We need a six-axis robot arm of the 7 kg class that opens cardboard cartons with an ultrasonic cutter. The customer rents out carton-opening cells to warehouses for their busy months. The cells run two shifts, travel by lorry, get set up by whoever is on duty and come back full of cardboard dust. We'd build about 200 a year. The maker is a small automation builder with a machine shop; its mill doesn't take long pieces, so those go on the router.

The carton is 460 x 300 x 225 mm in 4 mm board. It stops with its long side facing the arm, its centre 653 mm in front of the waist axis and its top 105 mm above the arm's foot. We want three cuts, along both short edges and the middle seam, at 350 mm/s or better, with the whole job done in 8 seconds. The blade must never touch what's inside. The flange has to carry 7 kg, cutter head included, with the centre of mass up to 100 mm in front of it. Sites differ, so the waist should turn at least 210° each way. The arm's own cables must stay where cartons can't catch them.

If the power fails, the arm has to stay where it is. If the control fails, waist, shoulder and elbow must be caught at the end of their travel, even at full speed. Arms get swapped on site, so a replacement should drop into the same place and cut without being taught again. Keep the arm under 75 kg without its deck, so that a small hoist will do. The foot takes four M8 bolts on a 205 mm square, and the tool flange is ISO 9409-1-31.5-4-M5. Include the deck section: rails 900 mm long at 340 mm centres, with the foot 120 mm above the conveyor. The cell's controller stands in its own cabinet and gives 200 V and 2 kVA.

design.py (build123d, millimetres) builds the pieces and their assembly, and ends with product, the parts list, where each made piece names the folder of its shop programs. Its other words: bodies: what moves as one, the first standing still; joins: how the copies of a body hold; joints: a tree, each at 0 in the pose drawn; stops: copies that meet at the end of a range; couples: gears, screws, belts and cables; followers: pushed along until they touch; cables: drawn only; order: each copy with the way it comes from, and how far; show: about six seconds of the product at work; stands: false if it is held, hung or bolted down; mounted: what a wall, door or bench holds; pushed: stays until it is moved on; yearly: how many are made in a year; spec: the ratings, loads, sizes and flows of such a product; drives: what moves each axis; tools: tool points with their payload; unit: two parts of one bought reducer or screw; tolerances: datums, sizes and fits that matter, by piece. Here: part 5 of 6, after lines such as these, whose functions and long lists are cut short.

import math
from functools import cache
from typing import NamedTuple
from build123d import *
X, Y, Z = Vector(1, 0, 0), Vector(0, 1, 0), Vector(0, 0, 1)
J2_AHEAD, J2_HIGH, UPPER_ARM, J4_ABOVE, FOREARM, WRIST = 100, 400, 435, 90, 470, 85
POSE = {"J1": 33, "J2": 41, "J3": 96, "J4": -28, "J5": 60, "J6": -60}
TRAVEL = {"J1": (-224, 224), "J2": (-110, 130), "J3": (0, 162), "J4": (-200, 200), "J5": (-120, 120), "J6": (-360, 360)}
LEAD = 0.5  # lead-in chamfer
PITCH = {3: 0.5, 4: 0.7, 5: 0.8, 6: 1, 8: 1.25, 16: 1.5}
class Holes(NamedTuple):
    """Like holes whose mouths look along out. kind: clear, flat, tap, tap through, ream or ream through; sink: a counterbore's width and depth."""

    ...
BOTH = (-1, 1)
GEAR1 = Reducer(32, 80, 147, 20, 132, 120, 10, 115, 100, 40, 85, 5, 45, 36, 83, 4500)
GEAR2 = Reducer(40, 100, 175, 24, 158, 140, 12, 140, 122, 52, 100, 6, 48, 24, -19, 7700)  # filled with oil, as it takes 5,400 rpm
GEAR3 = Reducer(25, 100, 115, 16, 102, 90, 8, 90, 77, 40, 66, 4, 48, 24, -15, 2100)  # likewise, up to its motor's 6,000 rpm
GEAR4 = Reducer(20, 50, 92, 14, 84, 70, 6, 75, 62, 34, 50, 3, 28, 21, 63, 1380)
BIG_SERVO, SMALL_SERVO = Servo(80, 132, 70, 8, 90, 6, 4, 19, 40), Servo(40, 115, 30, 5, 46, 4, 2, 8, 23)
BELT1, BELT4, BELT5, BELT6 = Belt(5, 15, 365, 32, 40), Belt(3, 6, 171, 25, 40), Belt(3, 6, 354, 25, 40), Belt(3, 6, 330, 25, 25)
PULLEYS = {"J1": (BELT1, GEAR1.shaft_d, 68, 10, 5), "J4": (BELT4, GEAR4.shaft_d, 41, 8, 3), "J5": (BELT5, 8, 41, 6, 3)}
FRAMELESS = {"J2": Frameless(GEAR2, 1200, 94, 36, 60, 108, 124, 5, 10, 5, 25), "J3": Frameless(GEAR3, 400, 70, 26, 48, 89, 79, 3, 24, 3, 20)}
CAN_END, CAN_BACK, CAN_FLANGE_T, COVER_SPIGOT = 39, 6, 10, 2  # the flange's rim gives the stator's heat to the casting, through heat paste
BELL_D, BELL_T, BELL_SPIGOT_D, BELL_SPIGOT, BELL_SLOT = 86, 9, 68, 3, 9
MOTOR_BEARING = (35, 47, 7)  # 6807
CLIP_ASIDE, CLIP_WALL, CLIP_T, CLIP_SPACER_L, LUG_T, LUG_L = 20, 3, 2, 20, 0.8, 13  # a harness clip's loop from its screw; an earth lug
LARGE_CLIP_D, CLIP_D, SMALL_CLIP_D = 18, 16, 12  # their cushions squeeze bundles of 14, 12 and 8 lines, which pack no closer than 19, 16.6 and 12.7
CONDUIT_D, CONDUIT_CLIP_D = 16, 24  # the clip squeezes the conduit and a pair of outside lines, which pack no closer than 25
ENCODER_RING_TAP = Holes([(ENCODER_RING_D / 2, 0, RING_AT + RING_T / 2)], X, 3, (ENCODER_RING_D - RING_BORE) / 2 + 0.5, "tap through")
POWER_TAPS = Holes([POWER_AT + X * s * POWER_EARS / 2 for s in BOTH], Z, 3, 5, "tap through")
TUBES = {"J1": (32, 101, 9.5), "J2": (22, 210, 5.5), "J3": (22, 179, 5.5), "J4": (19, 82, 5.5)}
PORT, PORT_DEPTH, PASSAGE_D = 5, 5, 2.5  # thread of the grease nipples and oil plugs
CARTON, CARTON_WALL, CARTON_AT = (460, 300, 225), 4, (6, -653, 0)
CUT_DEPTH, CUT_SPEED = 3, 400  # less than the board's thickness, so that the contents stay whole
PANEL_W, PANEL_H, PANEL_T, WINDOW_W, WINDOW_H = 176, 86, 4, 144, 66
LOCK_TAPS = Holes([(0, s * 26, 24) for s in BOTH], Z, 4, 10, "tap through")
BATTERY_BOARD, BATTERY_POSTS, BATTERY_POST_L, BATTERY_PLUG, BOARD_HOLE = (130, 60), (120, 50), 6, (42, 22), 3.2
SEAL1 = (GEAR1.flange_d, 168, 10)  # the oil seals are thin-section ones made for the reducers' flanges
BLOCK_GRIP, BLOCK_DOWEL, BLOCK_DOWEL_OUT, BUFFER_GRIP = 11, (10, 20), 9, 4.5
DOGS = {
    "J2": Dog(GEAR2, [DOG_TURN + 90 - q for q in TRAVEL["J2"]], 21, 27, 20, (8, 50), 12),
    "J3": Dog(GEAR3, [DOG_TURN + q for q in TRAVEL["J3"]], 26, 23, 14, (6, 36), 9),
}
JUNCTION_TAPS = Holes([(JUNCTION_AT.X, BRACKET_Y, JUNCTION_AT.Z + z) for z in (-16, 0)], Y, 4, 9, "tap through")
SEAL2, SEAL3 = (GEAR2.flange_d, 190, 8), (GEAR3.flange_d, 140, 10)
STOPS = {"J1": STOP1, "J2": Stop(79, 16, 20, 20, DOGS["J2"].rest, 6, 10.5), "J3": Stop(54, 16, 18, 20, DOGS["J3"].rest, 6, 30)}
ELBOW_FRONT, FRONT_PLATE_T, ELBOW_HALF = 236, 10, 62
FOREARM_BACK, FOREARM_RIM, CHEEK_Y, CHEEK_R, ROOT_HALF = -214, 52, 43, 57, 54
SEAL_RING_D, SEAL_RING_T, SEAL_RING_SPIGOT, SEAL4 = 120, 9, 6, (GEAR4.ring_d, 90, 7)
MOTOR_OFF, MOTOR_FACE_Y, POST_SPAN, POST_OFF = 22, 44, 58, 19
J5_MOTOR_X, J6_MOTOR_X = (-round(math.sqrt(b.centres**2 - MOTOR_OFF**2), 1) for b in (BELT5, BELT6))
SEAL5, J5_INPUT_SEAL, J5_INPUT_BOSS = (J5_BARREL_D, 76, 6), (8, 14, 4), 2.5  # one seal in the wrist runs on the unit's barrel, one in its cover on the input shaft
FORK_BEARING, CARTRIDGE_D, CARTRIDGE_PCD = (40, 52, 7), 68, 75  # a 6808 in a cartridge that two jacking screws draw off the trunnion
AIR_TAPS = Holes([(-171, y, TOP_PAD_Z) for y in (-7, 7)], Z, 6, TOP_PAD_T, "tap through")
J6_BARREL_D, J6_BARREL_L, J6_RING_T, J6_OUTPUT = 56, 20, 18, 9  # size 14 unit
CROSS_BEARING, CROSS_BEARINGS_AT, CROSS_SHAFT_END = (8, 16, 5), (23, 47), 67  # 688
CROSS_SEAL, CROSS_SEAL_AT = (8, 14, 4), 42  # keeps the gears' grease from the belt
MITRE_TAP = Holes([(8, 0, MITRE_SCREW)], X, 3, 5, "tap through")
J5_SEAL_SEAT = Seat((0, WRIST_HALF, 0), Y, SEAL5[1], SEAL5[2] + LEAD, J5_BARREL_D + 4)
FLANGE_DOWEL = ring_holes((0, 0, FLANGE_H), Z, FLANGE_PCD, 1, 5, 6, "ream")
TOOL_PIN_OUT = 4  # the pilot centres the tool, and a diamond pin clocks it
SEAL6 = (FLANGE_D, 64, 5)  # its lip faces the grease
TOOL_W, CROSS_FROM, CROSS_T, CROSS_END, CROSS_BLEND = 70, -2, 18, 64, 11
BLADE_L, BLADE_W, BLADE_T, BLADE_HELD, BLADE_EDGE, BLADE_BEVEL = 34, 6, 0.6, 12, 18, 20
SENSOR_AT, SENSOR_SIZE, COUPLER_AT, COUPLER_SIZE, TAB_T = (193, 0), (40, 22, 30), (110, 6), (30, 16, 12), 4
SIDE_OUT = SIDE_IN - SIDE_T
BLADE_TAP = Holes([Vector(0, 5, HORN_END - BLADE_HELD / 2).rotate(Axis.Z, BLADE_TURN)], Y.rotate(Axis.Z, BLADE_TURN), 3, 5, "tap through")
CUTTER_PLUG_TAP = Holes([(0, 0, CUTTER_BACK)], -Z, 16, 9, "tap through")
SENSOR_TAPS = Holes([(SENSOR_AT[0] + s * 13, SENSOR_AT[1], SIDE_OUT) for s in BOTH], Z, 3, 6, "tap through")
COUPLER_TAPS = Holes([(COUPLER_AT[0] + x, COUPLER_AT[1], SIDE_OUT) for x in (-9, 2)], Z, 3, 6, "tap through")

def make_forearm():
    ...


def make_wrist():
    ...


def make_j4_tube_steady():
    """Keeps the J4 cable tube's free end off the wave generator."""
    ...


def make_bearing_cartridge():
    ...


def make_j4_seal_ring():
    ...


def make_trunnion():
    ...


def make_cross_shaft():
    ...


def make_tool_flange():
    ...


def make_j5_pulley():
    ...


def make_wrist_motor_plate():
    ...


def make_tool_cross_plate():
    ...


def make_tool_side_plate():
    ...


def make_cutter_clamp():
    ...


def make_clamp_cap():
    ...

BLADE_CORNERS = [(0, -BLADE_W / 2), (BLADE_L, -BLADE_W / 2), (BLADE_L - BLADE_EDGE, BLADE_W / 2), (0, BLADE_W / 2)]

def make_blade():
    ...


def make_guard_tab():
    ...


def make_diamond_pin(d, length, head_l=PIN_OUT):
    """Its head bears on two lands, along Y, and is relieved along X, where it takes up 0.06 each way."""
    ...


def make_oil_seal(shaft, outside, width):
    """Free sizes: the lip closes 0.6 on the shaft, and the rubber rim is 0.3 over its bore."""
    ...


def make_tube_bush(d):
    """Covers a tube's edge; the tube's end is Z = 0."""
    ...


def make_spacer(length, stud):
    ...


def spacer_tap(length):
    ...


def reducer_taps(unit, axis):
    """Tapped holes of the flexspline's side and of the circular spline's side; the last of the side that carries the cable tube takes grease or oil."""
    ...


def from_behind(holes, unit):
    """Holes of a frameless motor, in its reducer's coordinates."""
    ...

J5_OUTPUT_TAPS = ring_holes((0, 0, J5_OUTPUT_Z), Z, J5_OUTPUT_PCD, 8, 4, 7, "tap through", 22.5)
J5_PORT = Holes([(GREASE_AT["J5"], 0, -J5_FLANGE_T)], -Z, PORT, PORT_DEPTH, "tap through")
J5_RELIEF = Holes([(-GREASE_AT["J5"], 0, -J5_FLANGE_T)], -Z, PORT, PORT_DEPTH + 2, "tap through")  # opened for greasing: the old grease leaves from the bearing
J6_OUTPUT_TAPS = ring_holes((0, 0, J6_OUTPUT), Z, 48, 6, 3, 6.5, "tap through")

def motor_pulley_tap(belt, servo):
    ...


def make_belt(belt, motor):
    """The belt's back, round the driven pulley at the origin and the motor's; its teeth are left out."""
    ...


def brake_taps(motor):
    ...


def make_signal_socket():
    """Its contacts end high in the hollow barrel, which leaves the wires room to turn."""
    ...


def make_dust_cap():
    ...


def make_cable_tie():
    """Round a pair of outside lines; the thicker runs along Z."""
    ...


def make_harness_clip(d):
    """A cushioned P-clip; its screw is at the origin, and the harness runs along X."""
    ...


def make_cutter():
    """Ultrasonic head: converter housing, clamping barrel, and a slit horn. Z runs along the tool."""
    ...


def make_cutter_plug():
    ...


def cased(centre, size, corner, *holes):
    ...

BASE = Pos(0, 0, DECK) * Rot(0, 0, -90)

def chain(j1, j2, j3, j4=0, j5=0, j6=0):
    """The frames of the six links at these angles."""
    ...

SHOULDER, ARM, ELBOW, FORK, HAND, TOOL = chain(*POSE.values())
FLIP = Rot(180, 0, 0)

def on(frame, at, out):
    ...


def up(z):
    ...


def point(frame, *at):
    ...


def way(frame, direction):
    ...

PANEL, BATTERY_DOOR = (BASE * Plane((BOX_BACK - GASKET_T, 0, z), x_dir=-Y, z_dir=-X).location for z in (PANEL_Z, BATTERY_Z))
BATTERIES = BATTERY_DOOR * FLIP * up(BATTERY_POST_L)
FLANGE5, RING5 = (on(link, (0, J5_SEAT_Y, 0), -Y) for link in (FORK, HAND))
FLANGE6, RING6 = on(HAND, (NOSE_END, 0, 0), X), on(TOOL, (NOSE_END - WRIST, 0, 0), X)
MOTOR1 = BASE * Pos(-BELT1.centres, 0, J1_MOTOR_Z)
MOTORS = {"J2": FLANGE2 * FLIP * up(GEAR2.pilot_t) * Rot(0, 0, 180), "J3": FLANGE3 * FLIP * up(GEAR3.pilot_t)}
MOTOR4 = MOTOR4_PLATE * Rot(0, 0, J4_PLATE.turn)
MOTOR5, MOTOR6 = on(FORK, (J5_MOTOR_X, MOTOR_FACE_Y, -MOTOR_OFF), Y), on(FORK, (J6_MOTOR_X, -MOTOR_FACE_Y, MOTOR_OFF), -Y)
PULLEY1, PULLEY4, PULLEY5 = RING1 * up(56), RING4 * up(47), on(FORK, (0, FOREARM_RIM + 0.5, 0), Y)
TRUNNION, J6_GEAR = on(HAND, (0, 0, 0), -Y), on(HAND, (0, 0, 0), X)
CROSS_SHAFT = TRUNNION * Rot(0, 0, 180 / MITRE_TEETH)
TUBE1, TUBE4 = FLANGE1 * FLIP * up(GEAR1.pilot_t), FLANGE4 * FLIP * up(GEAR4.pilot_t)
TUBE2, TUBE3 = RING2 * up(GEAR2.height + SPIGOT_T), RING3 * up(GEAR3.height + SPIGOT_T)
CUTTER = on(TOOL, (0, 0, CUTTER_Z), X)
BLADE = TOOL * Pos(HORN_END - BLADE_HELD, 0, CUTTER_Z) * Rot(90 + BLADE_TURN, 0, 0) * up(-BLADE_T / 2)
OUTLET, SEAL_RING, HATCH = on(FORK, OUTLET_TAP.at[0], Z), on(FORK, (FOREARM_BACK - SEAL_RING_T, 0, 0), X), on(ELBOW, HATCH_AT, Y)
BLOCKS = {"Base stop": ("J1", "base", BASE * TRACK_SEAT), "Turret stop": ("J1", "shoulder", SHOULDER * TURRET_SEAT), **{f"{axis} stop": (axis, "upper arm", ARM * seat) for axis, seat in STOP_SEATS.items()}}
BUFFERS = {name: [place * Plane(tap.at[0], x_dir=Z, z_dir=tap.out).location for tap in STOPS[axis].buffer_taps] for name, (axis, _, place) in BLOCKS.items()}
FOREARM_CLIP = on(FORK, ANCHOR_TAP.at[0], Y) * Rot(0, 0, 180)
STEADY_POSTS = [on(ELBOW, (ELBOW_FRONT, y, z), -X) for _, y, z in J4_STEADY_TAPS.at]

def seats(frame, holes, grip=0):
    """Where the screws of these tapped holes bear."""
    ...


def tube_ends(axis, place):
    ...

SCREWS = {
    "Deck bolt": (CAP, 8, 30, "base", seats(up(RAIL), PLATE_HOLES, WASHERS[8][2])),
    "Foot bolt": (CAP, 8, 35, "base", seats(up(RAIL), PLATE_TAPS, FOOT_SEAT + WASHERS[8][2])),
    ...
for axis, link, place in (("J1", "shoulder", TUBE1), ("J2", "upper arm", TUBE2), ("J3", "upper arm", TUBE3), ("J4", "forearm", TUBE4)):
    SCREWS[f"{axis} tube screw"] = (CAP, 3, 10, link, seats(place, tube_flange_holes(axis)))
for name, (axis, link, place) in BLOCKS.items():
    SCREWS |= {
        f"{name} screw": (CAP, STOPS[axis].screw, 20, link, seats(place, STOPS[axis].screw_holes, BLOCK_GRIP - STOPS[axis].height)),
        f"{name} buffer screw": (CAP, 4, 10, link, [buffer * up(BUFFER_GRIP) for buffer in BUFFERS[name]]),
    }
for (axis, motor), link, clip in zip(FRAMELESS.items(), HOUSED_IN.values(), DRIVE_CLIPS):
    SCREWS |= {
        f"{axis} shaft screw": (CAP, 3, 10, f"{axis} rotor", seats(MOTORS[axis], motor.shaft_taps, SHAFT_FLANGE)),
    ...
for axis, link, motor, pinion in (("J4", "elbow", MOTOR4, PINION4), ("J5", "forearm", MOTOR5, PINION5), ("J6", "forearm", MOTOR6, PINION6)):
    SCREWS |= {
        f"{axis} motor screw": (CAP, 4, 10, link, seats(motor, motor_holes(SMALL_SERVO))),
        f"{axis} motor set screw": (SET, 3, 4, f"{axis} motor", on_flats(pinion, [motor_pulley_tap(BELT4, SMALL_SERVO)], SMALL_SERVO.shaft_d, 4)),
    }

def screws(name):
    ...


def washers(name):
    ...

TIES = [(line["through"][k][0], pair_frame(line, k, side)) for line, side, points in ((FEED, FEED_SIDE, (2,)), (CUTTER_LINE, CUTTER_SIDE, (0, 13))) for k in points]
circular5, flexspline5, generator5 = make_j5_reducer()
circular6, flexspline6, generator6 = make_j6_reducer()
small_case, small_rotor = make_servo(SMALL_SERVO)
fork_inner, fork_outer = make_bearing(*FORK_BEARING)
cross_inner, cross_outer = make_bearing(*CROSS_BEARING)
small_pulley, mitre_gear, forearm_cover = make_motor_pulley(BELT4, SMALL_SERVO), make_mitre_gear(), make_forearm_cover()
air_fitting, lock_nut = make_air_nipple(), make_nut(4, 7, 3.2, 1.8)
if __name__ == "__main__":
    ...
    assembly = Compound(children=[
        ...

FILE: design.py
        *[end * make_tube_bush(TUBES["J4"][0]) for end in tube_ends("J4", TUBE4)],  # Small cable bush
        *[post * make_spacer(CLIP_SPACER_L, 6) for post in STEADY_POSTS],  # Steady spacer
        on(ELBOW, (ELBOW_FRONT - CLIP_SPACER_L, 0, J4_ABOVE), -X) * make_j4_tube_steady(),  # J4 tube steady-1
        FOREARM_CLIP * make_harness_clip(SMALL_CLIP_D),  # Small harness clip-1
        SEAL_RING * make_j4_seal_ring(),  # J4 seal ring-1
        SEAL_RING * make_oil_seal(*SEAL4),  # J4 oil seal-1
        FORK * make_forearm(),  # Forearm-1
        *[place * forearm_cover for place in (FORK * FLIP, FORK)],  # Forearm cover
        OUTLET * make_signal_socket(),  # Tool signal socket-1
        OUTLET * up(4) * make_dust_cap(),  # Dust cap-1
        *[place * air_fitting for place in seats(FORK, AIR_TAPS)],  # Air outlet
        MOTOR5 * small_case,  # J5 motor-1
        MOTOR5 * small_rotor,  # J5 motor rotor-1
        MOTOR6 * small_case,  # J6 motor-1
        MOTOR6 * small_rotor,  # J6 motor rotor-1
        *[motor * make_wrist_motor_plate() for motor in (MOTOR5, MOTOR6)],  # Wrist motor plate
        PULLEY5 * up(PULLEYS["J5"][3] + 1) * make_belt(BELT5, (J5_MOTOR_X, MOTOR_OFF)),  # J5 belt-1
        on(FORK, (0, -FOREARM_RIM - 7.5, 0), -Y) * make_belt(BELT6, (J6_MOTOR_X, MOTOR_OFF)),  # J6 belt-1
        FLANGE5 * circular5,  # J5 circular spline-1
        RING5 * flexspline5,  # J5 flexspline-1
        FLANGE5 * Rot(0, 0, -90) * generator5,  # J5 wave generator-1
        FLANGE5 * up(-J5_INPUT_BOSS) * make_oil_seal(*J5_INPUT_SEAL),  # J5 input oil seal-1
        on(HAND, J5_SEAL_SEAT.at, -Y) * up(LEAD) * make_oil_seal(*SEAL5),  # J5 oil seal-1
        PULLEY5 * make_j5_pulley(),  # J5 pulley-1
        HAND * make_wrist(),  # Wrist-1
        TRUNNION * make_trunnion(),  # Trunnion-1
        TRUNNION * up(CHEEK_Y) * fork_inner,  # Fork bearing inner ring-1
        TRUNNION * up(CHEEK_Y) * fork_outer,  # Fork bearing outer ring-1
        on(FORK, (0, 0, 0), -Y) * make_bearing_cartridge(),  # Bearing cartridge-1
        TRUNNION * up(CROSS_SEAL_AT + CROSS_SEAL[2]) * FLIP * make_oil_seal(*CROSS_SEAL),  # Cross shaft oil seal-1
        *[TRUNNION * up(z) * cross_inner for z in CROSS_BEARINGS_AT],  # Cross bearing inner ring
        *[TRUNNION * up(z) * cross_outer for z in CROSS_BEARINGS_AT],  # Cross bearing outer ring
        CROSS_SHAFT * make_cross_shaft(),  # Cross shaft-1
        *[place * mitre_gear for place in (CROSS_SHAFT, J6_GEAR)],  # Mitre gear
        FLANGE6 * circular6,  # J6 circular spline-1
        RING6 * flexspline6,  # J6 flexspline-1
        FLANGE6 * generator6,  # J6 wave generator-1
        FLANGE6 * up(J6_OUTPUT + 1 + SEAL6[2]) * FLIP * make_oil_seal(*SEAL6),  # J6 oil seal-1
        RING6 * up(J6_OUTPUT) * make_tool_flange(),  # Tool flange-1
        seats(RING6 * up(J6_OUTPUT), FLANGE_DOWEL, TOOL_PIN_OUT)[0] * FLIP * make_diamond_pin(FLANGE_DOWEL.d, FLANGE_DOWEL.depth + TOOL_PIN_OUT, TOOL_PIN_OUT),  # Tool dowel-1
        TOOL * make_tool_cross_plate(),  # Tool cross plate-1
        TOOL * make_tool_side_plate(),  # Tool side plate-1
        TOOL * make_cutter_clamp(),  # Cutter clamp-1
        TOOL * make_clamp_cap(),  # Clamp cap-1
        on(TOOL, (0, TOOL_W / 2 + TAB_T, 0), -Y) * make_guard_tab(),  # Guard tab-1
        CUTTER * make_cutter(),  # Ultrasonic cutter-1
        seats(CUTTER, CUTTER_PLUG_TAP)[0] * make_cutter_plug(),  # Cutter plug-1
        BLADE * make_blade(),  # Blade-1
        TOOL * cased((*SENSOR_AT, SIDE_OUT - SENSOR_SIZE[2] / 2), SENSOR_SIZE, 3, SENSOR_TAPS),  # Distance sensor-1
        TOOL * cased((*COUPLER_AT, SIDE_OUT - COUPLER_SIZE[2] / 2), COUPLER_SIZE, 3, COUPLER_TAPS),  # Sensor connector-1
        *[place * make_cable_tie() for _, place in TIES],  # Cable tie
        *washers("Deck bolt"),  # Deck washer
        *washers("Foot bolt"),  # Foot washer
        *washers("J1 post screw"),  # J1 post washer
        *washers("J4 post screw"),  # J4 post washer
        *washers("Motor plate screw"),  # Motor plate washer
        *washers("Clamp screw"),  # Clamp washer
        *screws("Deck bolt"),  # Deck bolt
        *screws("Foot bolt"),  # Foot bolt
        *screws("Bottom cover screw"),  # Bottom cover screw
        *screws("Panel screw"),  # Panel screw
        *screws("Socket screw"),  # Socket screw
        *screws("Plug locking screw"),  # Plug locking screw
        *screws("Panel earth screw"),  # Panel earth screw
        *screws("Base earth screw"),  # Base earth screw
        *screws("Base clip screw"),  # Base clip screw
        *screws("Base stop screw"),  # Base stop screw
        *screws("Base stop buffer screw"),  # Base stop buffer screw
        *screws("Turret stop screw"),  # Turret stop screw
        *screws("Turret stop buffer screw"),  # Turret stop buffer screw
        *screws("J2 stop screw"),  # J2 stop screw
        *screws("J2 stop buffer screw"),  # J2 stop buffer screw
        *screws("J3 stop screw"),  # J3 stop screw
        *screws("J3 stop buffer screw"),  # J3 stop buffer screw
        *screws("Bulkhead screw"),  # Bulkhead screw
        *screws("Battery board screw"),  # Battery board screw
        *screws("J1 ring screw"),  # J1 ring screw
        *screws("J1 flange screw"),  # J1 flange screw
        *screws("J1 motor screw"),  # J1 motor screw
        *screws("J1 post screw"),  # J1 post screw
        *screws("J1 pulley set screw"),  # J1 pulley set screw
        *screws("J1 motor set screw"),  # J1 motor set screw
        *screws("Shoulder cover screw"),  # Shoulder cover screw
        *screws("Bracket screw"),  # Bracket screw
        *screws("Conduit junction screw"),  # Conduit junction screw
        *screws("J2 flange screw"),  # J2 flange screw
        *screws("J2 dog screw"),  # J2 dog screw
        *screws("J2 ring screw"),  # J2 ring screw
        *screws("J3 flange screw"),  # J3 flange screw
        *screws("J3 dog screw"),  # J3 dog screw
        *screws("J3 ring screw"),  # J3 ring screw
        *screws("Clip screw"),  # Clip screw
        *screws("Arm earth screw"),  # Arm earth screw
        *screws("Arm cover screw"),  # Arm cover screw
        *screws("Elbow cover screw"),  # Elbow cover screw
        *screws("Hatch screw"),  # Hatch screw
        *screws("Blanking screw"),  # Blanking screw
        *screws("Conduit clip screw"),  # Conduit clip screw
        *screws("Front plate screw"),  # Front plate screw
        *screws("J4 ring screw"),  # J4 ring screw
        *screws("J4 flange screw"),  # J4 flange screw
        *screws("Seal ring screw"),  # Seal ring screw
        *screws("J4 post screw"),  # J4 post screw
        *screws("Steady screw"),  # Steady screw
        *screws("Forearm clip screw"),  # Forearm clip screw
        *screws("Forearm earth screw"),  # Forearm earth screw
        *screws("Cartridge screw"),  # Cartridge screw
        *screws("J4 pulley set screw"),  # J4 pulley set screw
        *screws("J5 pulley set screw"),  # J5 pulley set screw
        *screws("J5 flange screw"),  # J5 flange screw
        *screws("J5 output screw"),  # J5 output screw
        *screws("Motor plate screw"),  # Motor plate screw
        *screws("Forearm cover screw"),  # Forearm cover screw
        *screws("Trunnion screw"),  # Trunnion screw
        *screws("Cross gear set screw"),  # Cross gear set screw
        *screws("Cross pulley set screw"),  # Cross pulley set screw
        *screws("J6 gear set screw"),  # J6 gear set screw
        *screws("J6 ring screw"),  # J6 ring screw
        *screws("Tool flange screw"),  # Tool flange screw
        *screws("Tool screw"),  # Tool screw
        *screws("Side plate screw"),  # Side plate screw
        *screws("Clamp screw"),  # Clamp screw
        *screws("Clamp cap screw"),  # Clamp cap screw
        *screws("Sensor screw"),  # Sensor screw
        *screws("Guard screw"),  # Guard screw
        *screws("Spare hole screw"),  # Spare hole screw
        *screws("Blade set screw"),  # Blade set screw
        *screws("J1 tube screw"),  # J1 tube screw
        *screws("J2 tube screw"),  # J2 tube screw
        *screws("J3 tube screw"),  # J3 tube screw
        *screws("J4 tube screw"),  # J4 tube screw
        *screws("J2 shaft screw"),  # J2 shaft screw
        *screws("J2 housing screw"),  # J2 housing screw
        *screws("J2 brake screw"),  # J2 brake screw
        *screws("J2 encoder screw"),  # J2 encoder screw
        *screws("J2 board screw"),  # J2 board screw
        *screws("J2 clip screw"),  # J2 clip screw
        *screws("J2 earth screw"),  # J2 earth screw
        *screws("J2 stator set screw"),  # J2 stator set screw
        *screws("J2 encoder set screw"),  # J2 encoder set screw
        *screws("J2 socket screw"),  # J2 socket screw
        *screws("J3 shaft screw"),  # J3 shaft screw
        *screws("J3 housing screw"),  # J3 housing screw
        *screws("J3 brake screw"),  # J3 brake screw
        *screws("J3 encoder screw"),  # J3 encoder screw
        *screws("J3 board screw"),  # J3 board screw
        *screws("J3 clip screw"),  # J3 clip screw
        *screws("J3 earth screw"),  # J3 earth screw
        *screws("J3 stator set screw"),  # J3 stator set screw
        *screws("J3 encoder set screw"),  # J3 encoder set screw
        *screws("J3 socket screw"),  # J3 socket screw
        *screws("J4 motor screw"),  # J4 motor screw
        *screws("J4 motor set screw"),  # J4 motor set screw
        *screws("J5 motor screw"),  # J5 motor screw
        *screws("J5 motor set screw"),  # J5 motor set screw
        *screws("J6 motor screw"),  # J6 motor screw
        *screws("J6 motor set screw"),  # J6 motor set screw
    ])


# ================================================================ Pieces, bodies and order
WHITE, BLUE, CAST, BAR = "#ecebe6 paint", "#0f55b4 paint", "aluminium A356", "aluminium 6061-T6"
MADE = [
    (CAST, WHITE, ["Base", "Shoulder", "Upper arm", "Upper arm cover", "Elbow", "Forearm", "Wrist"]),  # the foundry treats them to T6
    ("aluminium 5052-H32", WHITE, ["Shoulder cover", "Elbow cover", "Elbow hatch"]),
    ("ABS", "#ecebe6 plastic", ["Forearm cover"]),
    (BAR, WHITE, ["Elbow front plate"]),
    (BAR, "black anodised aluminium", ["J4 seal ring"]),
    (BAR, "grey anodised aluminium", ["J1 pulley", "J4 pulley", "J5 pulley"]),
    (BAR, "aluminium", ["J1 motor plate", "J4 motor plate", "Wrist motor plate", "J1 motor post", "J4 motor post", "J2 motor housing", "J3 motor housing", "End bell", "Bearing cartridge",
                        "Large tube flange", "Tube flange", "Small tube flange", "J1 stop block", "J2 stop block", "J3 stop block", "Tool cross plate", "Tool side plate", "Cutter clamp", "Clamp cap"]),
    ("steel C45", "blackened steel", ["J2 rotor shaft", "J3 rotor shaft", "J2 stop dog", "J3 stop dog", "Trunnion", "Cross shaft", "Tool flange"]),
    ("mild steel S235", BLUE, ["Deck rail", "Cross member", "Mounting plate"]),
    ("mild steel S235", WHITE, ["Bottom cover", "Battery cover"]),
    ("mild steel S235", "black paint", ["Conduit bracket"]),
    ("mild steel S235", "zinc steel", ["Connector panel"]),
    ("stainless steel 304", "stainless steel", ["J1 cable tube", "J2 cable tube", "J3 cable tube", "J4 cable tube", "Guard tab"]),
    ("tool steel O1", "steel", ["Blade"]),
    ("foam", "black rubber", ["Panel gasket"]),  # closed-cell CR sponge
    ("acetal (POM)", "black plastic", ["J1 stop slider", "J4 tube steady", "Socket bracket"]),
    ("FR4", "green plastic", ["Battery board", "Junction board"]),
]


def bought(what, finish, material, grams, *tapped, male=None):
    threads = [{"male": False, "d": h.d, "pitch": PITCH[h.d], "from": Vector(p), "to": Vector(p) - h.out * h.depth} for h in tapped for p in h.at]
    if male:
        threads.append({"male": True, "d": male[0], "pitch": PITCH[male[0]], "from": [0, 0, 0], "to": [0, 0, -male[1]]})
    return {"bought": what, "finish": finish, "material": material, "grams": round(grams, 1), **({"threads": threads} if threads else {})}


PIECES = {name: {"folder": name.lower().replace(" ", "_"), "material": material, "finish": finish} for material, finish, names in MADE for name in names}
PIECES |= {name: {"bought": f"{standard} M{d}x{length}"} for name, (standard, d, length, *_) in SCREWS.items()}
PIECES["Foot bolt"]["finish"] = "blackened steel"
for name in ("Deck bolt", "Blanking screw", "Conduit clip screw", "Front plate screw", "Forearm cover screw", "Side plate screw", "Clamp screw", "Spare hole screw"):
    PIECES[name]["finish"] = "zinc steel"
PIECES |= {f"{name} washer": {"bought": f"ISO7089 M{d}"} for name, d in (("Deck", 8), ("Foot", 8), ("J1 post", 5), ("J4 post", 4), ("Motor plate", 4), ("Clip", 3), ("Clamp", 5))}
for axis, unit in (("J1", GEAR1), ("J2", GEAR2), ("J3", GEAR3), ("J4", GEAR4)):
    what, (flex_taps, ring_taps) = f"hollow strain wave reducer size {unit.size}, ratio {unit.ratio}:1, sealed, {'oil' if axis in FRAMELESS else 'grease'}-filled, with crossed roller bearing", reducer_taps(unit, axis)
    PIECES |= {
        f"{axis} flexspline": bought(what, "steel", "steel", 0.45 * unit.grams, *flex_taps),
        f"{axis} circular spline": bought(what, "blackened steel", "steel", 0.4 * unit.grams, *ring_taps),
        f"{axis} wave generator": bought(what, "steel", "steel", 0.15 * unit.grams, *([from_behind(FRAMELESS[axis].shaft_taps, unit)] if axis in FRAMELESS else [])),
    }
for axis, size, grams, taps, ports in (("J5", 17, 680, J5_OUTPUT_TAPS, [J5_PORT, J5_RELIEF]), ("J6", 14, 600, J6_OUTPUT_TAPS, [])):
    what = f"strain wave reducer size {size}, ratio 50:1, with input shaft and crossed roller bearing"
    PIECES |= {
        f"{axis} circular spline": bought(what, "blackened steel", "steel", 0.65 * grams, *ports),
        f"{axis} flexspline": bought(what, "steel", "steel", 0.25 * grams, taps),
        f"{axis} wave generator": bought(what, "steel", "steel", 0.1 * grams),
    }
for axis, watts, holds, grams in (("J1", 750, 2.4, 3400), ("J4", 100, 0.32, 740), ("J5", 100, 0.32, 740), ("J6", 100, 0.32, 740)):
    what = f"AC servo motor 200 V {watts} W, 6000 rpm, with 24 V brake {holds} N m and 17-bit absolute encoder"
    PIECES |= {f"{axis} motor": bought(what, "black paint", "steel", 0.8 * grams), f"{axis} motor rotor": bought(what, "steel", "steel", 0.2 * grams)}
for (axis, motor), (stator_grams, rotor_grams) in zip(FRAMELESS.items(), ((1250, 450), (500, 130))):
    what, brake = f"frameless servo motor 200 V {motor.watts} W, 6000 rpm, {motor.stator_d} x {motor.stack}", f"spring-applied ring brake 24 V 10 W, {motor.holds} N m"
    PIECES |= {
        f"{axis} stator": bought(what, "copper", "steel", stator_grams),
        f"{axis} rotor": bought(what, "steel", "steel", rotor_grams),
        f"{axis} brake": bought(brake, "blackened steel", "steel", 16 * motor.brake_t, brake_taps(motor)),
        f"{axis} brake disc": bought(brake, "blackened steel", "steel", 18 * motor.holds),
        f"{axis} long spacer": bought(f"hexagon spacer M3 x {motor.spacer_l}, male-female", "zinc steel", "steel", motor.spacer_l / 4.5, spacer_tap(motor.spacer_l), male=(3, BELL_T + CAN_BACK)),
    }
for name, (d, length) in (("J2 dog", DOGS["J2"].dowel), ("J3 dog", DOGS["J3"].dowel), ("Stop block", BLOCK_DOWEL)):
    PIECES[f"{name} dowel"] = bought(f"hardened and ground dowel pin {d} x {length}, one end 0.03 over size, the other g6", "steel", "steel", d * d * length / 162)
for axis, stop in STOPS.items():
    PIECES[f"{axis} stop buffer"] = bought(f"bolt-on urethane buffer {stop.width} x {stop.height - 1} x {stop.buffer_l}, 95 Shore A", "light grey rubber", "TPU", stop.width * stop.height * stop.buffer_l / 1000)
for axis, sizes in (("J1", SEAL1), ("J2", SEAL2), ("J3", SEAL3), ("J4", SEAL4), ("J5", SEAL5), ("J5 input", J5_INPUT_SEAL), ("J6", SEAL6), ("Cross shaft", CROSS_SEAL)):
    PIECES[f"{axis} oil seal"] = bought("rotary shaft oil seal {} x {} x {}".format(*sizes), "black rubber", "rubber NBR", sizes[1] * sizes[2] / 30)
PIECES |= {
    **{f"{axis} belt": bought(f"toothed belt {b.length}-{b.pitch}M-{b.width}, {b.pitch} mm pitch", "black rubber", "rubber CR", b.length * b.width * b.pitch / 1200) for axis, b in (("J1", BELT1), ("J4", BELT4), ("J5", BELT5), ("J6", BELT6))},
    **{name: bought("hollow-shaft absolute encoder 5 V, 17-bit, multi-turn with battery", "black plastic", "aluminium", 40, *taps) for name, taps in (("Encoder", []), ("Encoder ring", [ENCODER_RING_TAP]))},
    **{f"Cross bearing {part} ring": {"bought": "BEARING 688"} for part in ("inner", "outer")},
    **{f"{name} bearing {part} ring": bought("ball bearing {}, {} x {} x {}, sealed".format(size, *sizes), "steel", "steel", grams)
       for name, size, sizes in (("Motor", 6807, MOTOR_BEARING), ("Fork", 6808, FORK_BEARING)) for part, grams in (("inner", 11), ("outer", 20))},
    **{name: bought("motor power connector, 4 pins with leading earth, 400 V 16 A, keyed and latching", "black plastic", "PA6", 5, *taps) for name, taps in (("Motor power socket", [POWER_TAPS]), ("Motor power plug", []))},
    **{name: bought("heavy-duty multipole connector size 16 B, 250 V 10 A, 72 pins, keyed, with screw locking", "grey paint", "aluminium", 250, *taps) for name, taps in (("Base socket", [LOCK_TAPS]), ("Controller plug", []))},
    **{name: bought("bulkhead air nipple M6, with a barb for 4 mm tube and an M5 port", "nickel", "brass", 5, male=(6, 5)) for name in ("Air inlet", "Air outlet", "Purge air inlet")},
    "Carton": {**bought("corrugated carton 460 x 300 x 225", "#b9a071 paint", "card", 450), "prop": True},
    "J1 motor pulley": bought("flanged timing pulley 5M, 32 teeth, bore 19", "aluminium", "aluminium", 105, motor_pulley_tap(BELT1, BIG_SERVO)),
    "Small pulley": bought("flanged timing pulley 3M, 25 teeth, bore 8", "aluminium", "aluminium", 12, motor_pulley_tap(BELT4, SMALL_SERVO)),
    "Mitre gear": bought("mitre bevel gear module 1, 20 teeth, hardened and lapped", "steel", "steel", 17, MITRE_TAP),
    "Short spacer": bought("hexagon spacer M3 x 6, male-female", "brass", "brass", 1.2, spacer_tap(BATTERY_POST_L), male=(3, PANEL_T)),
    **{name: bought("hexagon spacer M3 x 20, male-female", "zinc steel", "steel", 4, spacer_tap(CLIP_SPACER_L), male=(3, 6)) for name in ("Clip spacer", "Steady spacer")},
    "Grease nipple": bought("grease nipple M5", "zinc steel", "steel", 2, male=(PORT, PORT_DEPTH - 0.5)),
    "Oil plug": bought("sealing screw M5 x 6, with an O-ring under its head", "stainless steel", "stainless steel", 2, male=(PORT, 6)),
    "Clip sleeve": bought("spacer sleeve 4.3 x 8 x 15", "zinc steel", "steel", 4.2),
    "Panel spacer": bought("spacer sleeve 4.3 x 8 x 2", "zinc steel", "steel", 0.6),
    "Lock nut": {"bought": "ISO10511 M4"},
    "Rail plug": bought("finned end plug for square tube 100 x 100 x 3", "#0f55b4 plastic", "HDPE", 55),
    "Earth lug": bought("crimp ring terminal M4", "nickel", "copper", 0.7),
    "Stop pad": bought("self-adhesive urethane buffer pad 14 x 16 x 3, 95 Shore A", "light grey rubber", "TPU", 0.8),
    "Large cable bush": bought("conduit end bush 32", "black plastic", "PA6", 1),
    "Cable bush": bought("conduit end bush 22", "black plastic", "PA6", 0.7),
    "Small cable bush": bought("conduit end bush 19", "black plastic", "PA6", 0.6),
    **{name: bought(f"cushioned P-clip {d}", "black rubber", "steel", d / 2) for name, d in (("Large harness clip", LARGE_CLIP_D), ("Harness clip", CLIP_D), ("Small harness clip", SMALL_CLIP_D))},
    "Conduit clip": bought(f"conduit P-clip {CONDUIT_CLIP_D}", "zinc steel", "steel", 10),
    "Conduit sleeve": bought("spacer sleeve 4.3 x 8 x 10", "zinc steel", "steel", 2.8),
    "Cable tie": bought("cable tie 4.8 wide", "black plastic", "PA6", 0.5),
    **{name: {"bought": "GLAND M16", "finish": "nickel"} for name in ("Cable gland", "Hatch gland")},
    "Conduit junction": bought("conduit junction box with clamping entries for cable and conduit", "light grey plastic", "aluminium", 45, JUNCTION_TAPS),
    "Conduit fitting": bought("elbow conduit fitting M16", "black plastic", "PA6", 20, male=(16, 8)),
    "Conduit nut": bought("gland lock nut M16 x 1.5", "nickel", "brass", 3, Holes([(0, 0, 3)], Z, 16, 3)),
    "Tool signal socket": bought("panel socket M12, 8 pins, with dust cap", "black plastic", "brass", 18, male=(16, 6)),
    "Dust cap": bought("panel socket M12, 8 pins, with dust cap", "#d8323a plastic", "TPE", 6),
    "Front plate dowel": {"bought": "ISO2338 4x16"},
    "Front plate diamond pin": bought("diamond locating pin 4 x 16, shank ground 0.03 over size", "steel", "steel", 1.3),
    "Foot dowel": {"bought": "ISO2338 6x20"},
    "Foot diamond pin": bought("diamond locating pin 6 x 20, shank ground 0.03 over size", "steel", "steel", 4),
    "Tool dowel": bought("diamond locating pin 5 x 10, shank ground 0.03 over size", "steel", "steel", 1.4),
    "Ultrasonic cutter": bought("ultrasonic cutter head 22 kHz 100 W with horn", "#8c8a6e paint", "stainless steel", 1100, BLADE_TAP, CUTTER_PLUG_TAP),
    "Cutter plug": bought("angled plug M16, keyed", "black plastic", "brass", 45, male=(16, 8)),
    "Distance sensor": bought("laser distance sensor 24 V 1 W", "black plastic", "aluminium", 60, SENSOR_TAPS),
    "Sensor connector": bought("sensor cable connector, 4 pins, keyed", "white plastic", "PBT-GF30", 10, COUPLER_TAPS),
}


def copies(name, last, first=1):
    return [f"{name}-{k}" for k in range(first, last + 1)]


def named(*names):
    """Copies by name; a name without a number is a single piece, or all screws of that name."""
    return [c for n in names for c in ([n] if n[0] == "@" or n[-1].isdigit() else copies(n, len(SCREWS[n][4]) if n in SCREWS else 1))]


def motor_fixed(axis, k):
    common = ("End bell", "Motor bearing outer ring", "Encoder", "Junction board", "Socket bracket", "Motor power socket", "Motor power plug", "Clip spacer", "Clip washer")
    return named(*(f"{axis} {n}" for n in ("flexspline", "stator", "motor housing", "brake", "stop dog", "dog dowel")), *(f"{n}-{k}" for n in common),
                 MOTOR_CLIPS[axis], f"Earth lug-{k + 3}") + copies(f"{axis} long spacer", 4)


MOTOR_CLIPS = {"J2": "Large harness clip-2", "J3": "Harness clip-3"}
# Each stop's block, dowel and two buffers
STOP_PARTS = {name: [f"{axis} stop block-{n}", f"Stop block dowel-{k}", *copies(f"{axis} stop buffer", 2 * n, 2 * n - 1)] for k, ((name, (axis, *_)), n) in enumerate(zip(BLOCKS.items(), (1, 2, 1, 1)), 1)}
BODIES = {
    "base": named("Base"),
    "J1 stop": named("J1 stop slider"),
    "shoulder": named("Shoulder", "Shoulder cover", "J1 flexspline", "Grease nipple-1", "Oil plug-7", "Purge air inlet", "Large tube flange", "J1 cable tube", "Conduit bracket", "Conduit junction") + copies("Cable gland", 2) + motor_fixed("J2", 1),
    "upper arm": named("Upper arm", "Upper arm cover", "Earth lug-3", *(f"{axis} {n}" for axis in FRAMELESS for n in ("circular spline", "oil seal", "cable tube")))
    + copies("Tube flange", 2) + copies("Oil plug", 4) + copies("Harness clip", 2),
    "elbow": named("Elbow", "Elbow cover", "Elbow front plate", "Elbow hatch", "Conduit fitting", "J4 circular spline", "J4 motor", "J4 motor plate", "J4 belt", "J4 tube steady") + copies("Hatch gland", 2) + copies("Conduit nut", 3)
    + named("Front plate dowel", "Front plate diamond pin", "Conduit sleeve", "Conduit clip") + copies("Steady spacer", 2) + copies("J4 motor post", 2) + copies("J4 post washer", 2) + motor_fixed("J3", 2),
    "forearm": named("Forearm", "J4 flexspline", "J4 seal ring", "J4 oil seal", "J4 cable tube", "Small tube flange", "Tool signal socket", "Dust cap", "J5 motor", "J6 motor", "J5 belt", "J6 belt", "J5 circular spline")
    + named("Bearing cartridge", "Fork bearing outer ring", "Small harness clip", "Earth lug-6", "J5 input oil seal", "Oil plug-6", "Oil plug-8") + copies("Grease nipple", 3, 2)
    + copies("Forearm cover", 2) + copies("Air outlet", 2) + copies("Wrist motor plate", 2) + copies("Motor plate washer", 4) + copies("Stop pad", 2),
    "wrist": named("Wrist", "Trunnion", "J5 flexspline", "Fork bearing inner ring", "J6 circular spline", "J5 oil seal", "J6 oil seal", "Cross shaft oil seal", "Grease nipple-4", "Oil plug-5") + copies("Cross bearing outer ring", 2),
    "tool": named("Tool flange", "J6 flexspline", "Tool dowel", "Tool cross plate", "Tool side plate", "Cutter clamp", "Clamp cap", "Guard tab", "Ultrasonic cutter", "Cutter plug", "Blade", "Distance sensor", "Sensor connector")
    + copies("Clamp washer", 4),
    **{f"{axis} input": named(f"{axis} wave generator", f"{axis} pulley") for axis in PULLEYS},
    **{f"{axis} rotor": named(f"{axis} wave generator", f"{axis} rotor shaft", f"{axis} rotor", f"Motor bearing inner ring-{k}", f"{axis} brake disc", f"Encoder ring-{k}") for k, axis in enumerate(FRAMELESS, 1)},
    "J1 motor": named("J1 motor rotor", "J1 motor pulley"),
    **{f"J{k + 3} motor": named(f"J{k + 3} motor rotor", f"Small pulley-{k}") for k in (1, 2, 3)},
    "J6 cross shaft": named("Cross shaft", "Mitre gear-1", "Small pulley-4") + copies("Cross bearing inner ring", 2),
    "J6 input": named("J6 wave generator", "Mitre gear-2"),
}
BUSHES = {"J1": copies("Large cable bush", 2), "J2": copies("Cable bush", 2), "J3": copies("Cable bush", 4, 3), "J4": copies("Small cable bush", 2)}
for name, parts in STOP_PARTS.items():
    BODIES[BLOCKS[name][1]] += parts
for k, (link, _) in enumerate(TIES, 1):
    BODIES[link] += [f"Cable tie-{k}"]
for axis, pair in BUSHES.items():
    BODIES[SCREWS[f"{axis} tube screw"][3]] += pair
for name, screw in SCREWS.items():
    BODIES[screw[3]] += named(name)


def put(frame, direction, travel, *names):
    return {"put": named(*names), "from": way(frame, direction), "travel": travel}


def led(frame, moves, *names):
    return {"put": named(*names), "path": [way(frame, step) for step in moves]}


def drive(*names):
    """Steps that run these screws in, one for each side that they come from."""
    steps = []
    for name in names:
        sides = {}
        for copy, place in zip(named(name), SCREWS[name][4]):
            sides.setdefault(tuple(round(v, 3) + 0 for v in way(place, Z)), put(place, Z, SCREWS[name][2] + 2))["put"].append(copy)
        steps += sides.values()
    return steps


def group(name, *steps):
    return {"group": name, "steps": [s for step in steps for s in (step if isinstance(step, list) else [step])]}


def first(*names):
    return {"put": named(*names)}


def reducer(axis):
    return [f"{axis} {part}" for part in ("flexspline", "circular spline", "wave generator")]


def belt_on(axis):
    return {"put": named(f"{axis} belt"), "in_place": "wound"}  # an endless belt, slipped over its pulleys before the motor is drawn back in its slots


def tube_group(axis, place, flange):
    return group(f"{axis} tube", first(flange), put(place, -Z, 10, f"{axis} cable tube"))


def tube_in(axis, place):
    return [put(place, Z, TUBES[axis][1], f"@{axis} tube"), *drive(f"{axis} tube screw"), put(place, Z, 10, BUSHES[axis][0])]


def last_bush(axis, place):
    return put(place, -Z, 60, BUSHES[axis][1])


def stop_group(name):
    block_, dowel, *buffers = STOP_PARTS[name]
    return group(name, first(block_), put(BLOCKS[name][2], -Z, 15, dowel), [put(place, Z, 5, buffer) for place, buffer in zip(BUFFERS[name], buffers)], drive(f"{name} buffer screw"))


def servo_group(axis, place, motor_plate, pulley):
    return group(f"{axis} servo", first(f"{axis} motor", f"{axis} motor rotor"), put(place, Z, 45, motor_plate), drive(f"{axis} motor screw"), put(place, Z, 40, pulley), drive(f"{axis} motor set screw"))


def coaxial_groups(axis, k, tube):
    motor = MOTORS[axis]
    return [
        group(f"{axis} shaft", first(f"{axis} rotor shaft"), put(motor, Z, 110, f"{axis} rotor"), put(motor, Z, 50, f"Motor bearing inner ring-{k}", f"Motor bearing outer ring-{k}")),
        group(f"{axis} housing", first(f"{axis} motor housing"), put(motor, -Z, 70, f"{axis} stator"), drive(f"{axis} stator set screw")),
        group(f"{axis} socket", first(f"Socket bracket-{k}"), put(motor, -Z, 15, f"Motor power socket-{k}", f"Motor power plug-{k}"), drive(f"{axis} socket screw")),
        group(f"{axis} dog", first(f"{axis} stop dog"), put(motor, Z, 20, f"{axis} dog dowel")),
        group(f"{axis} drive", first(*reducer(axis)), put(motor, -Z, 10, *copies("Oil plug", 2 * k, 2 * k - 1)), put(motor, Z, 20, f"@{axis} shaft"), drive(f"{axis} shaft screw"),
              put(motor, Z, 130, f"@{axis} housing"), drive(f"{axis} housing screw"), put(motor, Z, 50, f"End bell-{k}"), put(motor, Z, 10, f"Earth lug-{k + 3}"), drive(f"{axis} earth screw"),
              put(motor, Z, 20, *copies(f"{axis} long spacer", 4)), put(motor, Z, 50, f"{axis} brake", f"{axis} brake disc"), drive(f"{axis} brake screw"),
              put(motor, Z, 25, f"Encoder-{k}", f"Encoder ring-{k}"), drive(f"{axis} encoder screw", f"{axis} encoder set screw"), tube_in(axis, tube)),
    ]


def board_on(axis, k, tube):
    """Through the drum's mouth."""
    pieces = (f"Junction board-{k}", f"@{axis} socket", f"Clip spacer-{k}", MOTOR_CLIPS[axis], f"Clip washer-{k}")
    steps = [put(MOTORS[axis], Z, 80, name) for name in pieces]
    return [*steps[:2], *drive(f"{axis} board screw"), last_bush(axis, tube), *steps[2:], *drive(f"{axis} clip screw")]


ORDER = [
    tube_group("J1", TUBE1, "Large tube flange"), tube_group("J2", TUBE2, "Tube flange-1"), tube_group("J3", TUBE3, "Tube flange-2"), tube_group("J4", TUBE4, "Small tube flange"),
    servo_group("J1", MOTOR1, "J1 motor plate", "J1 motor pulley"), servo_group("J4", MOTOR4, "J4 motor plate", "Small pulley-1"),
    servo_group("J5", MOTOR5, "Wrist motor plate-1", "Small pulley-2"), servo_group("J6", MOTOR6, "Wrist motor plate-2", "Small pulley-3"),

    *coaxial_groups("J2", 1, TUBE2), *coaxial_groups("J3", 2, TUBE3), *(stop_group(name) for name in BLOCKS),
    group("J1 gear", first(*reducer("J1")), put(BASE, -Z, 35, "J1 pulley"), drive("J1 pulley set screw"), tube_in("J1", TUBE1), last_bush("J1", TUBE1), put(BASE, Z, 10, "Grease nipple-1", "Oil plug-7")),
    group("turret", first("Shoulder"), put(BASE, -Z, 30, "@J1 gear"), drive("J1 flange screw"), put(BASE, -Z, 15, "@Turret stop"), drive("Turret stop screw"), put(SHOULDER, -Y, 12, "Cable gland-1", "Purge air inlet"), put(SHOULDER, Y, 12, "Cable gland-2"),
          put(SHOULDER, Y, 10, "Conduit bracket"), drive("Bracket screw"), put(SHOULDER, X, 40, "Conduit junction"), drive("Conduit junction screw")),
    group("panel", first("Connector panel"), put(PANEL, Z, 15, "Base socket"), drive("Socket screw", "Panel earth screw"), put(PANEL, -Z, 12, "Earth lug-1"), put(PANEL, -Z, 12, "Lock nut-1"), put(PANEL, Z, 15, *copies("Air inlet", 2))),
    group("battery door", first("Battery cover"), put(BATTERIES, Z, 10, *copies("Short spacer", 4)), put(BATTERIES, Z, 10, "Battery board"), drive("Battery board screw")),
    group("pedestal", first("Base"), put(BASE, Z, 15, "J1 oil seal"), put(BASE, Z, 50, "@Base stop"), drive("Base stop screw", "Base earth screw"), put(BASE, Z, 45, "J1 stop slider"),
          [led(BASE, [Y * -25, Z * 25, X * -60], name) for name in ("Earth lug-2", "Lock nut-2")],
          put(BASE, -Z, 200, *copies("J1 motor post", 4)), drive("Bulkhead screw"), put(BASE, Z, 110, "@turret"), drive("J1 ring screw"),
          # The belt is hung on the reducer's pulley first; the motor's pulley rises into its slack loop and is drawn back
          belt_on("J1"), led(BASE, [Z * -0.4, X * 19, Z * -1.6, X * 10.5, Z * -42, X * 6, Z * -170], "@J1 servo"), put(BASE, -Z, 160, *copies("J1 post washer", 4)), drive("J1 post screw"),
          led(BASE, [Y * 15, X * -110], "Clip sleeve"), put(BASE, -X, 120, "Large harness clip-1"), drive("Base clip screw"), led(BASE, [Y * 15, X * -110], "Lock nut-3"),
          put(PANEL, Z, 10, *copies("Panel gasket", 2)), put(PANEL, Z, 10, *copies("Panel spacer", 8)), put(PANEL, Z, 20, "@panel"), put(PANEL, Z, 30, "@battery door"), drive("Panel screw"), put(BASE, -Z, 10, "Bottom cover"), drive("Bottom cover screw")),
    group("arm", first("Upper arm"), put(ARM, -Y, 60, "@J2 stop"), put(ARM, -Y, 60, "@J3 stop"), drive("J2 stop screw", "J3 stop screw"), put(ARM, -Y, 15, "J2 oil seal", "J3 oil seal"),
          put(ARM, Y, 60, *copies("Harness clip", 2), "Earth lug-3"), drive("Clip screw", "Arm earth screw")),
    group("hatch", first("Elbow hatch"), put(HATCH, Z, 12, "Conduit fitting", *copies("Hatch gland", 2)), put(HATCH, -Z, 10, *copies("Conduit nut", 3))),
    group("elbow", first("Elbow"), put(ELBOW, X, 12, "Front plate dowel", "Front plate diamond pin"), drive("Blanking screw"), put(ELBOW, Y, 135, "@J3 drive"),
          put(ELBOW, Y, 50, "@J3 dog"), drive("J3 dog screw", "J3 flange screw")),
    group("cross shaft", first("Cross shaft"), put(TRUNNION, -Z, 15, "Mitre gear-1"), drive("Cross gear set screw"), put(TRUNNION, Z, 50, "Cross bearing inner ring-1", "Cross bearing outer ring-1")),
    group("trunnion", first("Trunnion"), put(TRUNNION, -Z, 50, "@cross shaft"), put(TRUNNION, Z, 30, "Cross shaft oil seal"),
          put(TRUNNION, Z, 25, "Cross bearing inner ring-2", "Cross bearing outer ring-2"), put(TRUNNION, Z, 20, "Small pulley-4"), drive("Cross pulley set screw")),
    group("J6 gear", first(*reducer("J6")), put(HAND, -X, 15, "Mitre gear-2"), drive("J6 gear set screw"), put(HAND, X, 15, "J6 oil seal"), put(HAND, X, 15, "Tool flange"), drive("Tool flange screw"), put(HAND, X, 10, "Tool dowel")),
    group("J4 seal", first("J4 seal ring"), put(FORK, -X, 10, "J4 oil seal")),
    group("J4 gear", first(*reducer("J4")), tube_in("J4", TUBE4), put(FORK, X, 10, "Grease nipple-2", "Oil plug-8")),
    group("cartridge", first("Bearing cartridge"), put(FORK, Y, 10, "Fork bearing inner ring", "Fork bearing outer ring")),
    group("wrist", first("Wrist"), put(HAND, Y, 10, "J5 oil seal"), put(HAND, -Z, 25, "Grease nipple-4", "Oil plug-5")),
    group("forearm", first("Forearm"), put(FORK, Z, 20, "Tool signal socket", "Dust cap"), put(FORK, Z, 15, *copies("Air outlet", 2)), put(FORK, X, 140, *copies("Stop pad", 2)),
          put(FORK, X, 120, "@wrist"), put(FORK, Y, 40, *reducer("J5")), drive("J5 flange screw", "J5 output screw"),
          put(FORK, -Y, 55, "@trunnion"), drive("Trunnion screw"), put(FORK, -Y, 30, "@cartridge"), drive("Cartridge screw"), put(HAND, X, 65, "@J6 gear"), drive("J6 ring screw"),
          put(FORK, Y, 25, "J5 input oil seal"), put(FORK, Y, 20, "J5 pulley"), drive("J5 pulley set screw"), put(FORK, Y, 20, "Grease nipple-3", "Oil plug-6"),
          put(FORK, -X, 45, "@J4 gear"), drive("J4 flange screw"), put(FORK, -X, 65, "@J4 seal"), drive("Seal ring screw"),
          put(ELBOW, -X, 50, "Elbow front plate"), drive("J4 ring screw"), put(ELBOW, -X, 35, "J4 pulley"), drive("J4 pulley set screw"), put(ELBOW, -X, 10, *copies("J4 motor post", 2)),
          put(ELBOW, -Z, 50, "@J4 servo"), put(ELBOW, -X, 10, *copies("J4 post washer", 2)), drive("J4 post screw"), belt_on("J4"),
          put(ELBOW, -X, 10, *copies("Steady spacer", 2)), put(ELBOW, -X, 130, "J4 tube steady"), drive("Steady screw"), last_bush("J4", TUBE4)),
    group("cutter", first("Ultrasonic cutter"), put(TOOL, -X, 12, "Cutter plug"), put(TOOL, X, 15, "Blade"), drive("Blade set screw")),
    group("cutter head", first("Tool side plate"), put(TOOL, -Z, 10, "Distance sensor", "Sensor connector"), drive("Sensor screw"), put(TOOL, Z, 10, "Cutter clamp"), put(TOOL, -Z, 10, *copies("Clamp washer", 4)), drive("Clamp screw"),
          put(TOOL, Z, 40, "@cutter"), put(TOOL, Z, 40, "Clamp cap"), drive("Clamp cap screw"), put(TOOL, Y, 10, "Guard tab"), drive("Guard screw")),
    first("Deck rail-1"), put(BASE, -X, 20, *copies("Cross member", 2)), put(BASE, -X, 20, "Deck rail-2"), put(BASE, -Y, 30, *copies("Rail plug", 2)), put(BASE, Y, 30, *copies("Rail plug", 4, 3)),
    put(BASE, Z, 10, "Mounting plate"), put(BASE, Z, 10, *copies("Deck washer", 8)), *drive("Deck bolt"),
    put(BASE, Z, 15, "Foot dowel", "Foot diamond pin"), put(BASE, Z, 30, "@pedestal"), *(led(BASE, [Z * 45, Y * s * 200], f"{name}-{k}", f"{name}-{k + 1}") for name in ("Foot washer", "Foot bolt") for k, s in zip((1, 3), BOTH)),
    # As in the elbow, the dog's dowel clocks the reducer before any screw goes into its flange
    put(SHOULDER, Y, 160, "@J2 drive"), put(SHOULDER, Y, 65, "@J2 dog"), *drive("J2 dog screw", "J2 flange screw"), put(ARM, Y, 80, "@arm"), *drive("J2 ring screw"),
    put(ARM, -Y, 65, "@elbow"), *drive("J3 ring screw"), put(ELBOW, X, 150, "@forearm"), *(led(ELBOW, [X * 140, Y * s * 200], f"Front plate screw-{k}", f"Front plate screw-{k + 1}") for k, s in zip((1, 3), BOTH)),
    # The harness is threaded and clipped here, with the joints at mid-travel; the base's panels, cover and clip are loosened for it
    *board_on("J2", 1, TUBE2), *board_on("J3", 2, TUBE3), put(FORK, Y, 70, "Small harness clip", "Earth lug-6"), *drive("Forearm clip screw", "Forearm earth screw"),
    put(FORK, Y, 130, "@J5 servo"), put(FORK, -Y, 130, "@J6 servo"), put(FORK, Y, 10, *copies("Motor plate washer", 2)), put(FORK, -Y, 10, *copies("Motor plate washer", 4, 3)), *drive("Motor plate screw"),
    belt_on("J5"), belt_on("J6"), put(HATCH, Z, 12, "@hatch"), *drive("Hatch screw"), put(ELBOW, Z, 10, "Conduit sleeve"), put(ELBOW, Z, 10, "Conduit clip"), *drive("Conduit clip screw"),
    put(FORK, -Y, 25, "Forearm cover-1"), put(FORK, Y, 25, "Forearm cover-2"), *drive("Forearm cover screw"), put(ARM, Y, 10, "Upper arm cover"), *drive("Arm cover screw"),
    put(ARM, -Y, 10, "Shoulder cover", "Elbow cover"), *drive("Shoulder cover screw", "Elbow cover screw"), put(PANEL, Z, 20, "Controller plug"), *drive("Plug locking screw"),
    put(TOOL, X, 10, "Tool cross plate"), *drive("Tool screw"), put(TOOL, -Z, 10, "@cutter head"), *drive("Side plate screw", "Spare hole screw"),
    {"put": copies("Cable tie", len(TIES)), "in_place": "tied"}, put(BASE, X, 200, "Carton"),
]


def hinge(name, carrier, moves, frame, axis, at=(0, 0, 0)):
    limits = {"range": [end - POSE[name] for end in TRAVEL[name]]} if name in TRAVEL else {}
    return {"name": name, "type": "hinge", "on": carrier, "moves": moves, "at": point(frame, at), "axis": way(frame, axis), **limits}


def move(seconds, *angles):
    """A move to these angles of J1 to J6."""
    return {"move": {axis: angle - POSE[axis] for axis, angle in zip(POSE, angles)}, "seconds": seconds}


def blade_to(seconds, at, down, ahead):
    """The move that brings the blade's tip to a place, pointing down and with its edge ahead."""
    tip = TOOL.inverse() * BLADE * Pos(*BLADE_CORNERS[1], BLADE_T / 2)
    tool = Plane(at, x_dir=down, z_dir=down.cross(ahead)).location * tip.inverse()
    x, y, z = point(BASE.inverse() * tool, -WRIST, 0, 0)
    out, high, fore = math.hypot(x, y) - J2_AHEAD, z - J2_HIGH, math.hypot(FOREARM, J4_ABOVE)
    bend = math.acos((out**2 + high**2 - UPPER_ARM**2 - fore**2) / (2 * UPPER_ARM * fore))
    lean = math.atan2(out, high) - math.atan2(fore * math.sin(bend), UPPER_ARM + fore * math.cos(bend))
    angles = [math.degrees(a) for a in (math.atan2(y, x), lean, bend + math.atan2(J4_ABOVE, FOREARM))]
    x, y, z = way(chain(*angles)[2].inverse() * tool, X)
    angles += [math.degrees(math.atan2(y, -z)), math.degrees(math.acos(x))]
    _, y, z = way(chain(*angles)[4].inverse() * tool, Y)
    return move(seconds, *angles, (math.degrees(math.atan2(z, y)) - POSE["J6"] + 180) % 360 + POSE["J6"] - 180)


def cut(start, end, slant):
    """Comes down at one place on the carton's top, cuts to another and lifts; -1 and 1 are its edges."""
    a, b = (Vector(CARTON_AT) + Vector(i * (CARTON[0] / 2 - CARTON_WALL), j * (CARTON[1] / 2 - CARTON_WALL), CARTON[2] - CUT_DEPTH) for i, j in (start, end))
    count, aim = round((b - a).length / 75), ((-Z).rotate(Axis.Y, slant), (b - a).normalized())
    along = [blade_to(round((b - a).length / count / CUT_SPEED, 2), a + (b - a) * k / count, *aim) for k in range(count + 1)]
    return [blade_to(0.5, a + Z * 30, *aim), *along, blade_to(0.1, b + Z * 30, *aim)]


product = {
    "name": "Six-axis carton-opening robot arm",
    "yearly": 200,
    "pieces": PIECES,
    "bodies": BODIES,
    "joins": [
        *([rail, member, "weld"] for rail in copies("Deck rail", 2) for member in copies("Cross member", 2)),  # MIG, all round
        *([plug, rail, "press"] for plug, rail in zip(copies("Rail plug", 4), 2 * copies("Deck rail", 2))),
        *(join for axis, flange in zip(TUBES, ["Large tube flange-1", *copies("Tube flange", 2), "Small tube flange-1"]) for join in (
            [f"{axis} cable tube-1", flange, "glue"], [BUSHES[axis][0], flange, "glue"], [BUSHES[axis][1], f"{axis} cable tube-1", "glue"])),
        *(join for k, axis in enumerate(FRAMELESS, 1) for join in (
            [f"{axis} stator-1", f"{axis} motor housing-1", "glue"], [f"{axis} rotor-1", f"{axis} rotor shaft-1", "glue"], [f"Motor bearing inner ring-{k}", f"{axis} rotor shaft-1", "press"])),
        *([f"{axis} oil seal-1", seat, "press"] for axis, seat in (("J1", "Base-1"), ("J2", "Upper arm-1"), ("J3", "Upper arm-1"), ("J4", "J4 seal ring-1"), ("J5", "Wrist-1"),
                                                                  ("J5 input", "J5 circular spline-1"), ("J6", "J6 circular spline-1"), ("Cross shaft", "Trunnion-1"))),
        *([f"{name} {pin}-1", seat, "press"] for name, seat in (("Front plate", "Elbow-1"), ("Foot", "Mounting plate-1")) for pin in ("dowel", "diamond pin")),
        *([f"{axis} dog dowel-1", f"{axis} stop dog-1", "press"] for axis in DOGS),
        *([parts[1], parts[0], "press"] for parts in STOP_PARTS.values()),
        *([outer, "Trunnion-1", "press"] for outer in copies("Cross bearing outer ring", 2)),
        ["Tool dowel-1", "Tool flange-1", "press"],
        *([pad, "Forearm-1", "glue"] for pad in copies("Stop pad", 2)),
        ["Fork bearing outer ring-1", "Bearing cartridge-1", "press"],
        ["Dust cap-1", "Tool signal socket-1", "press"],  # pushed on and pulled off by hand
    ],
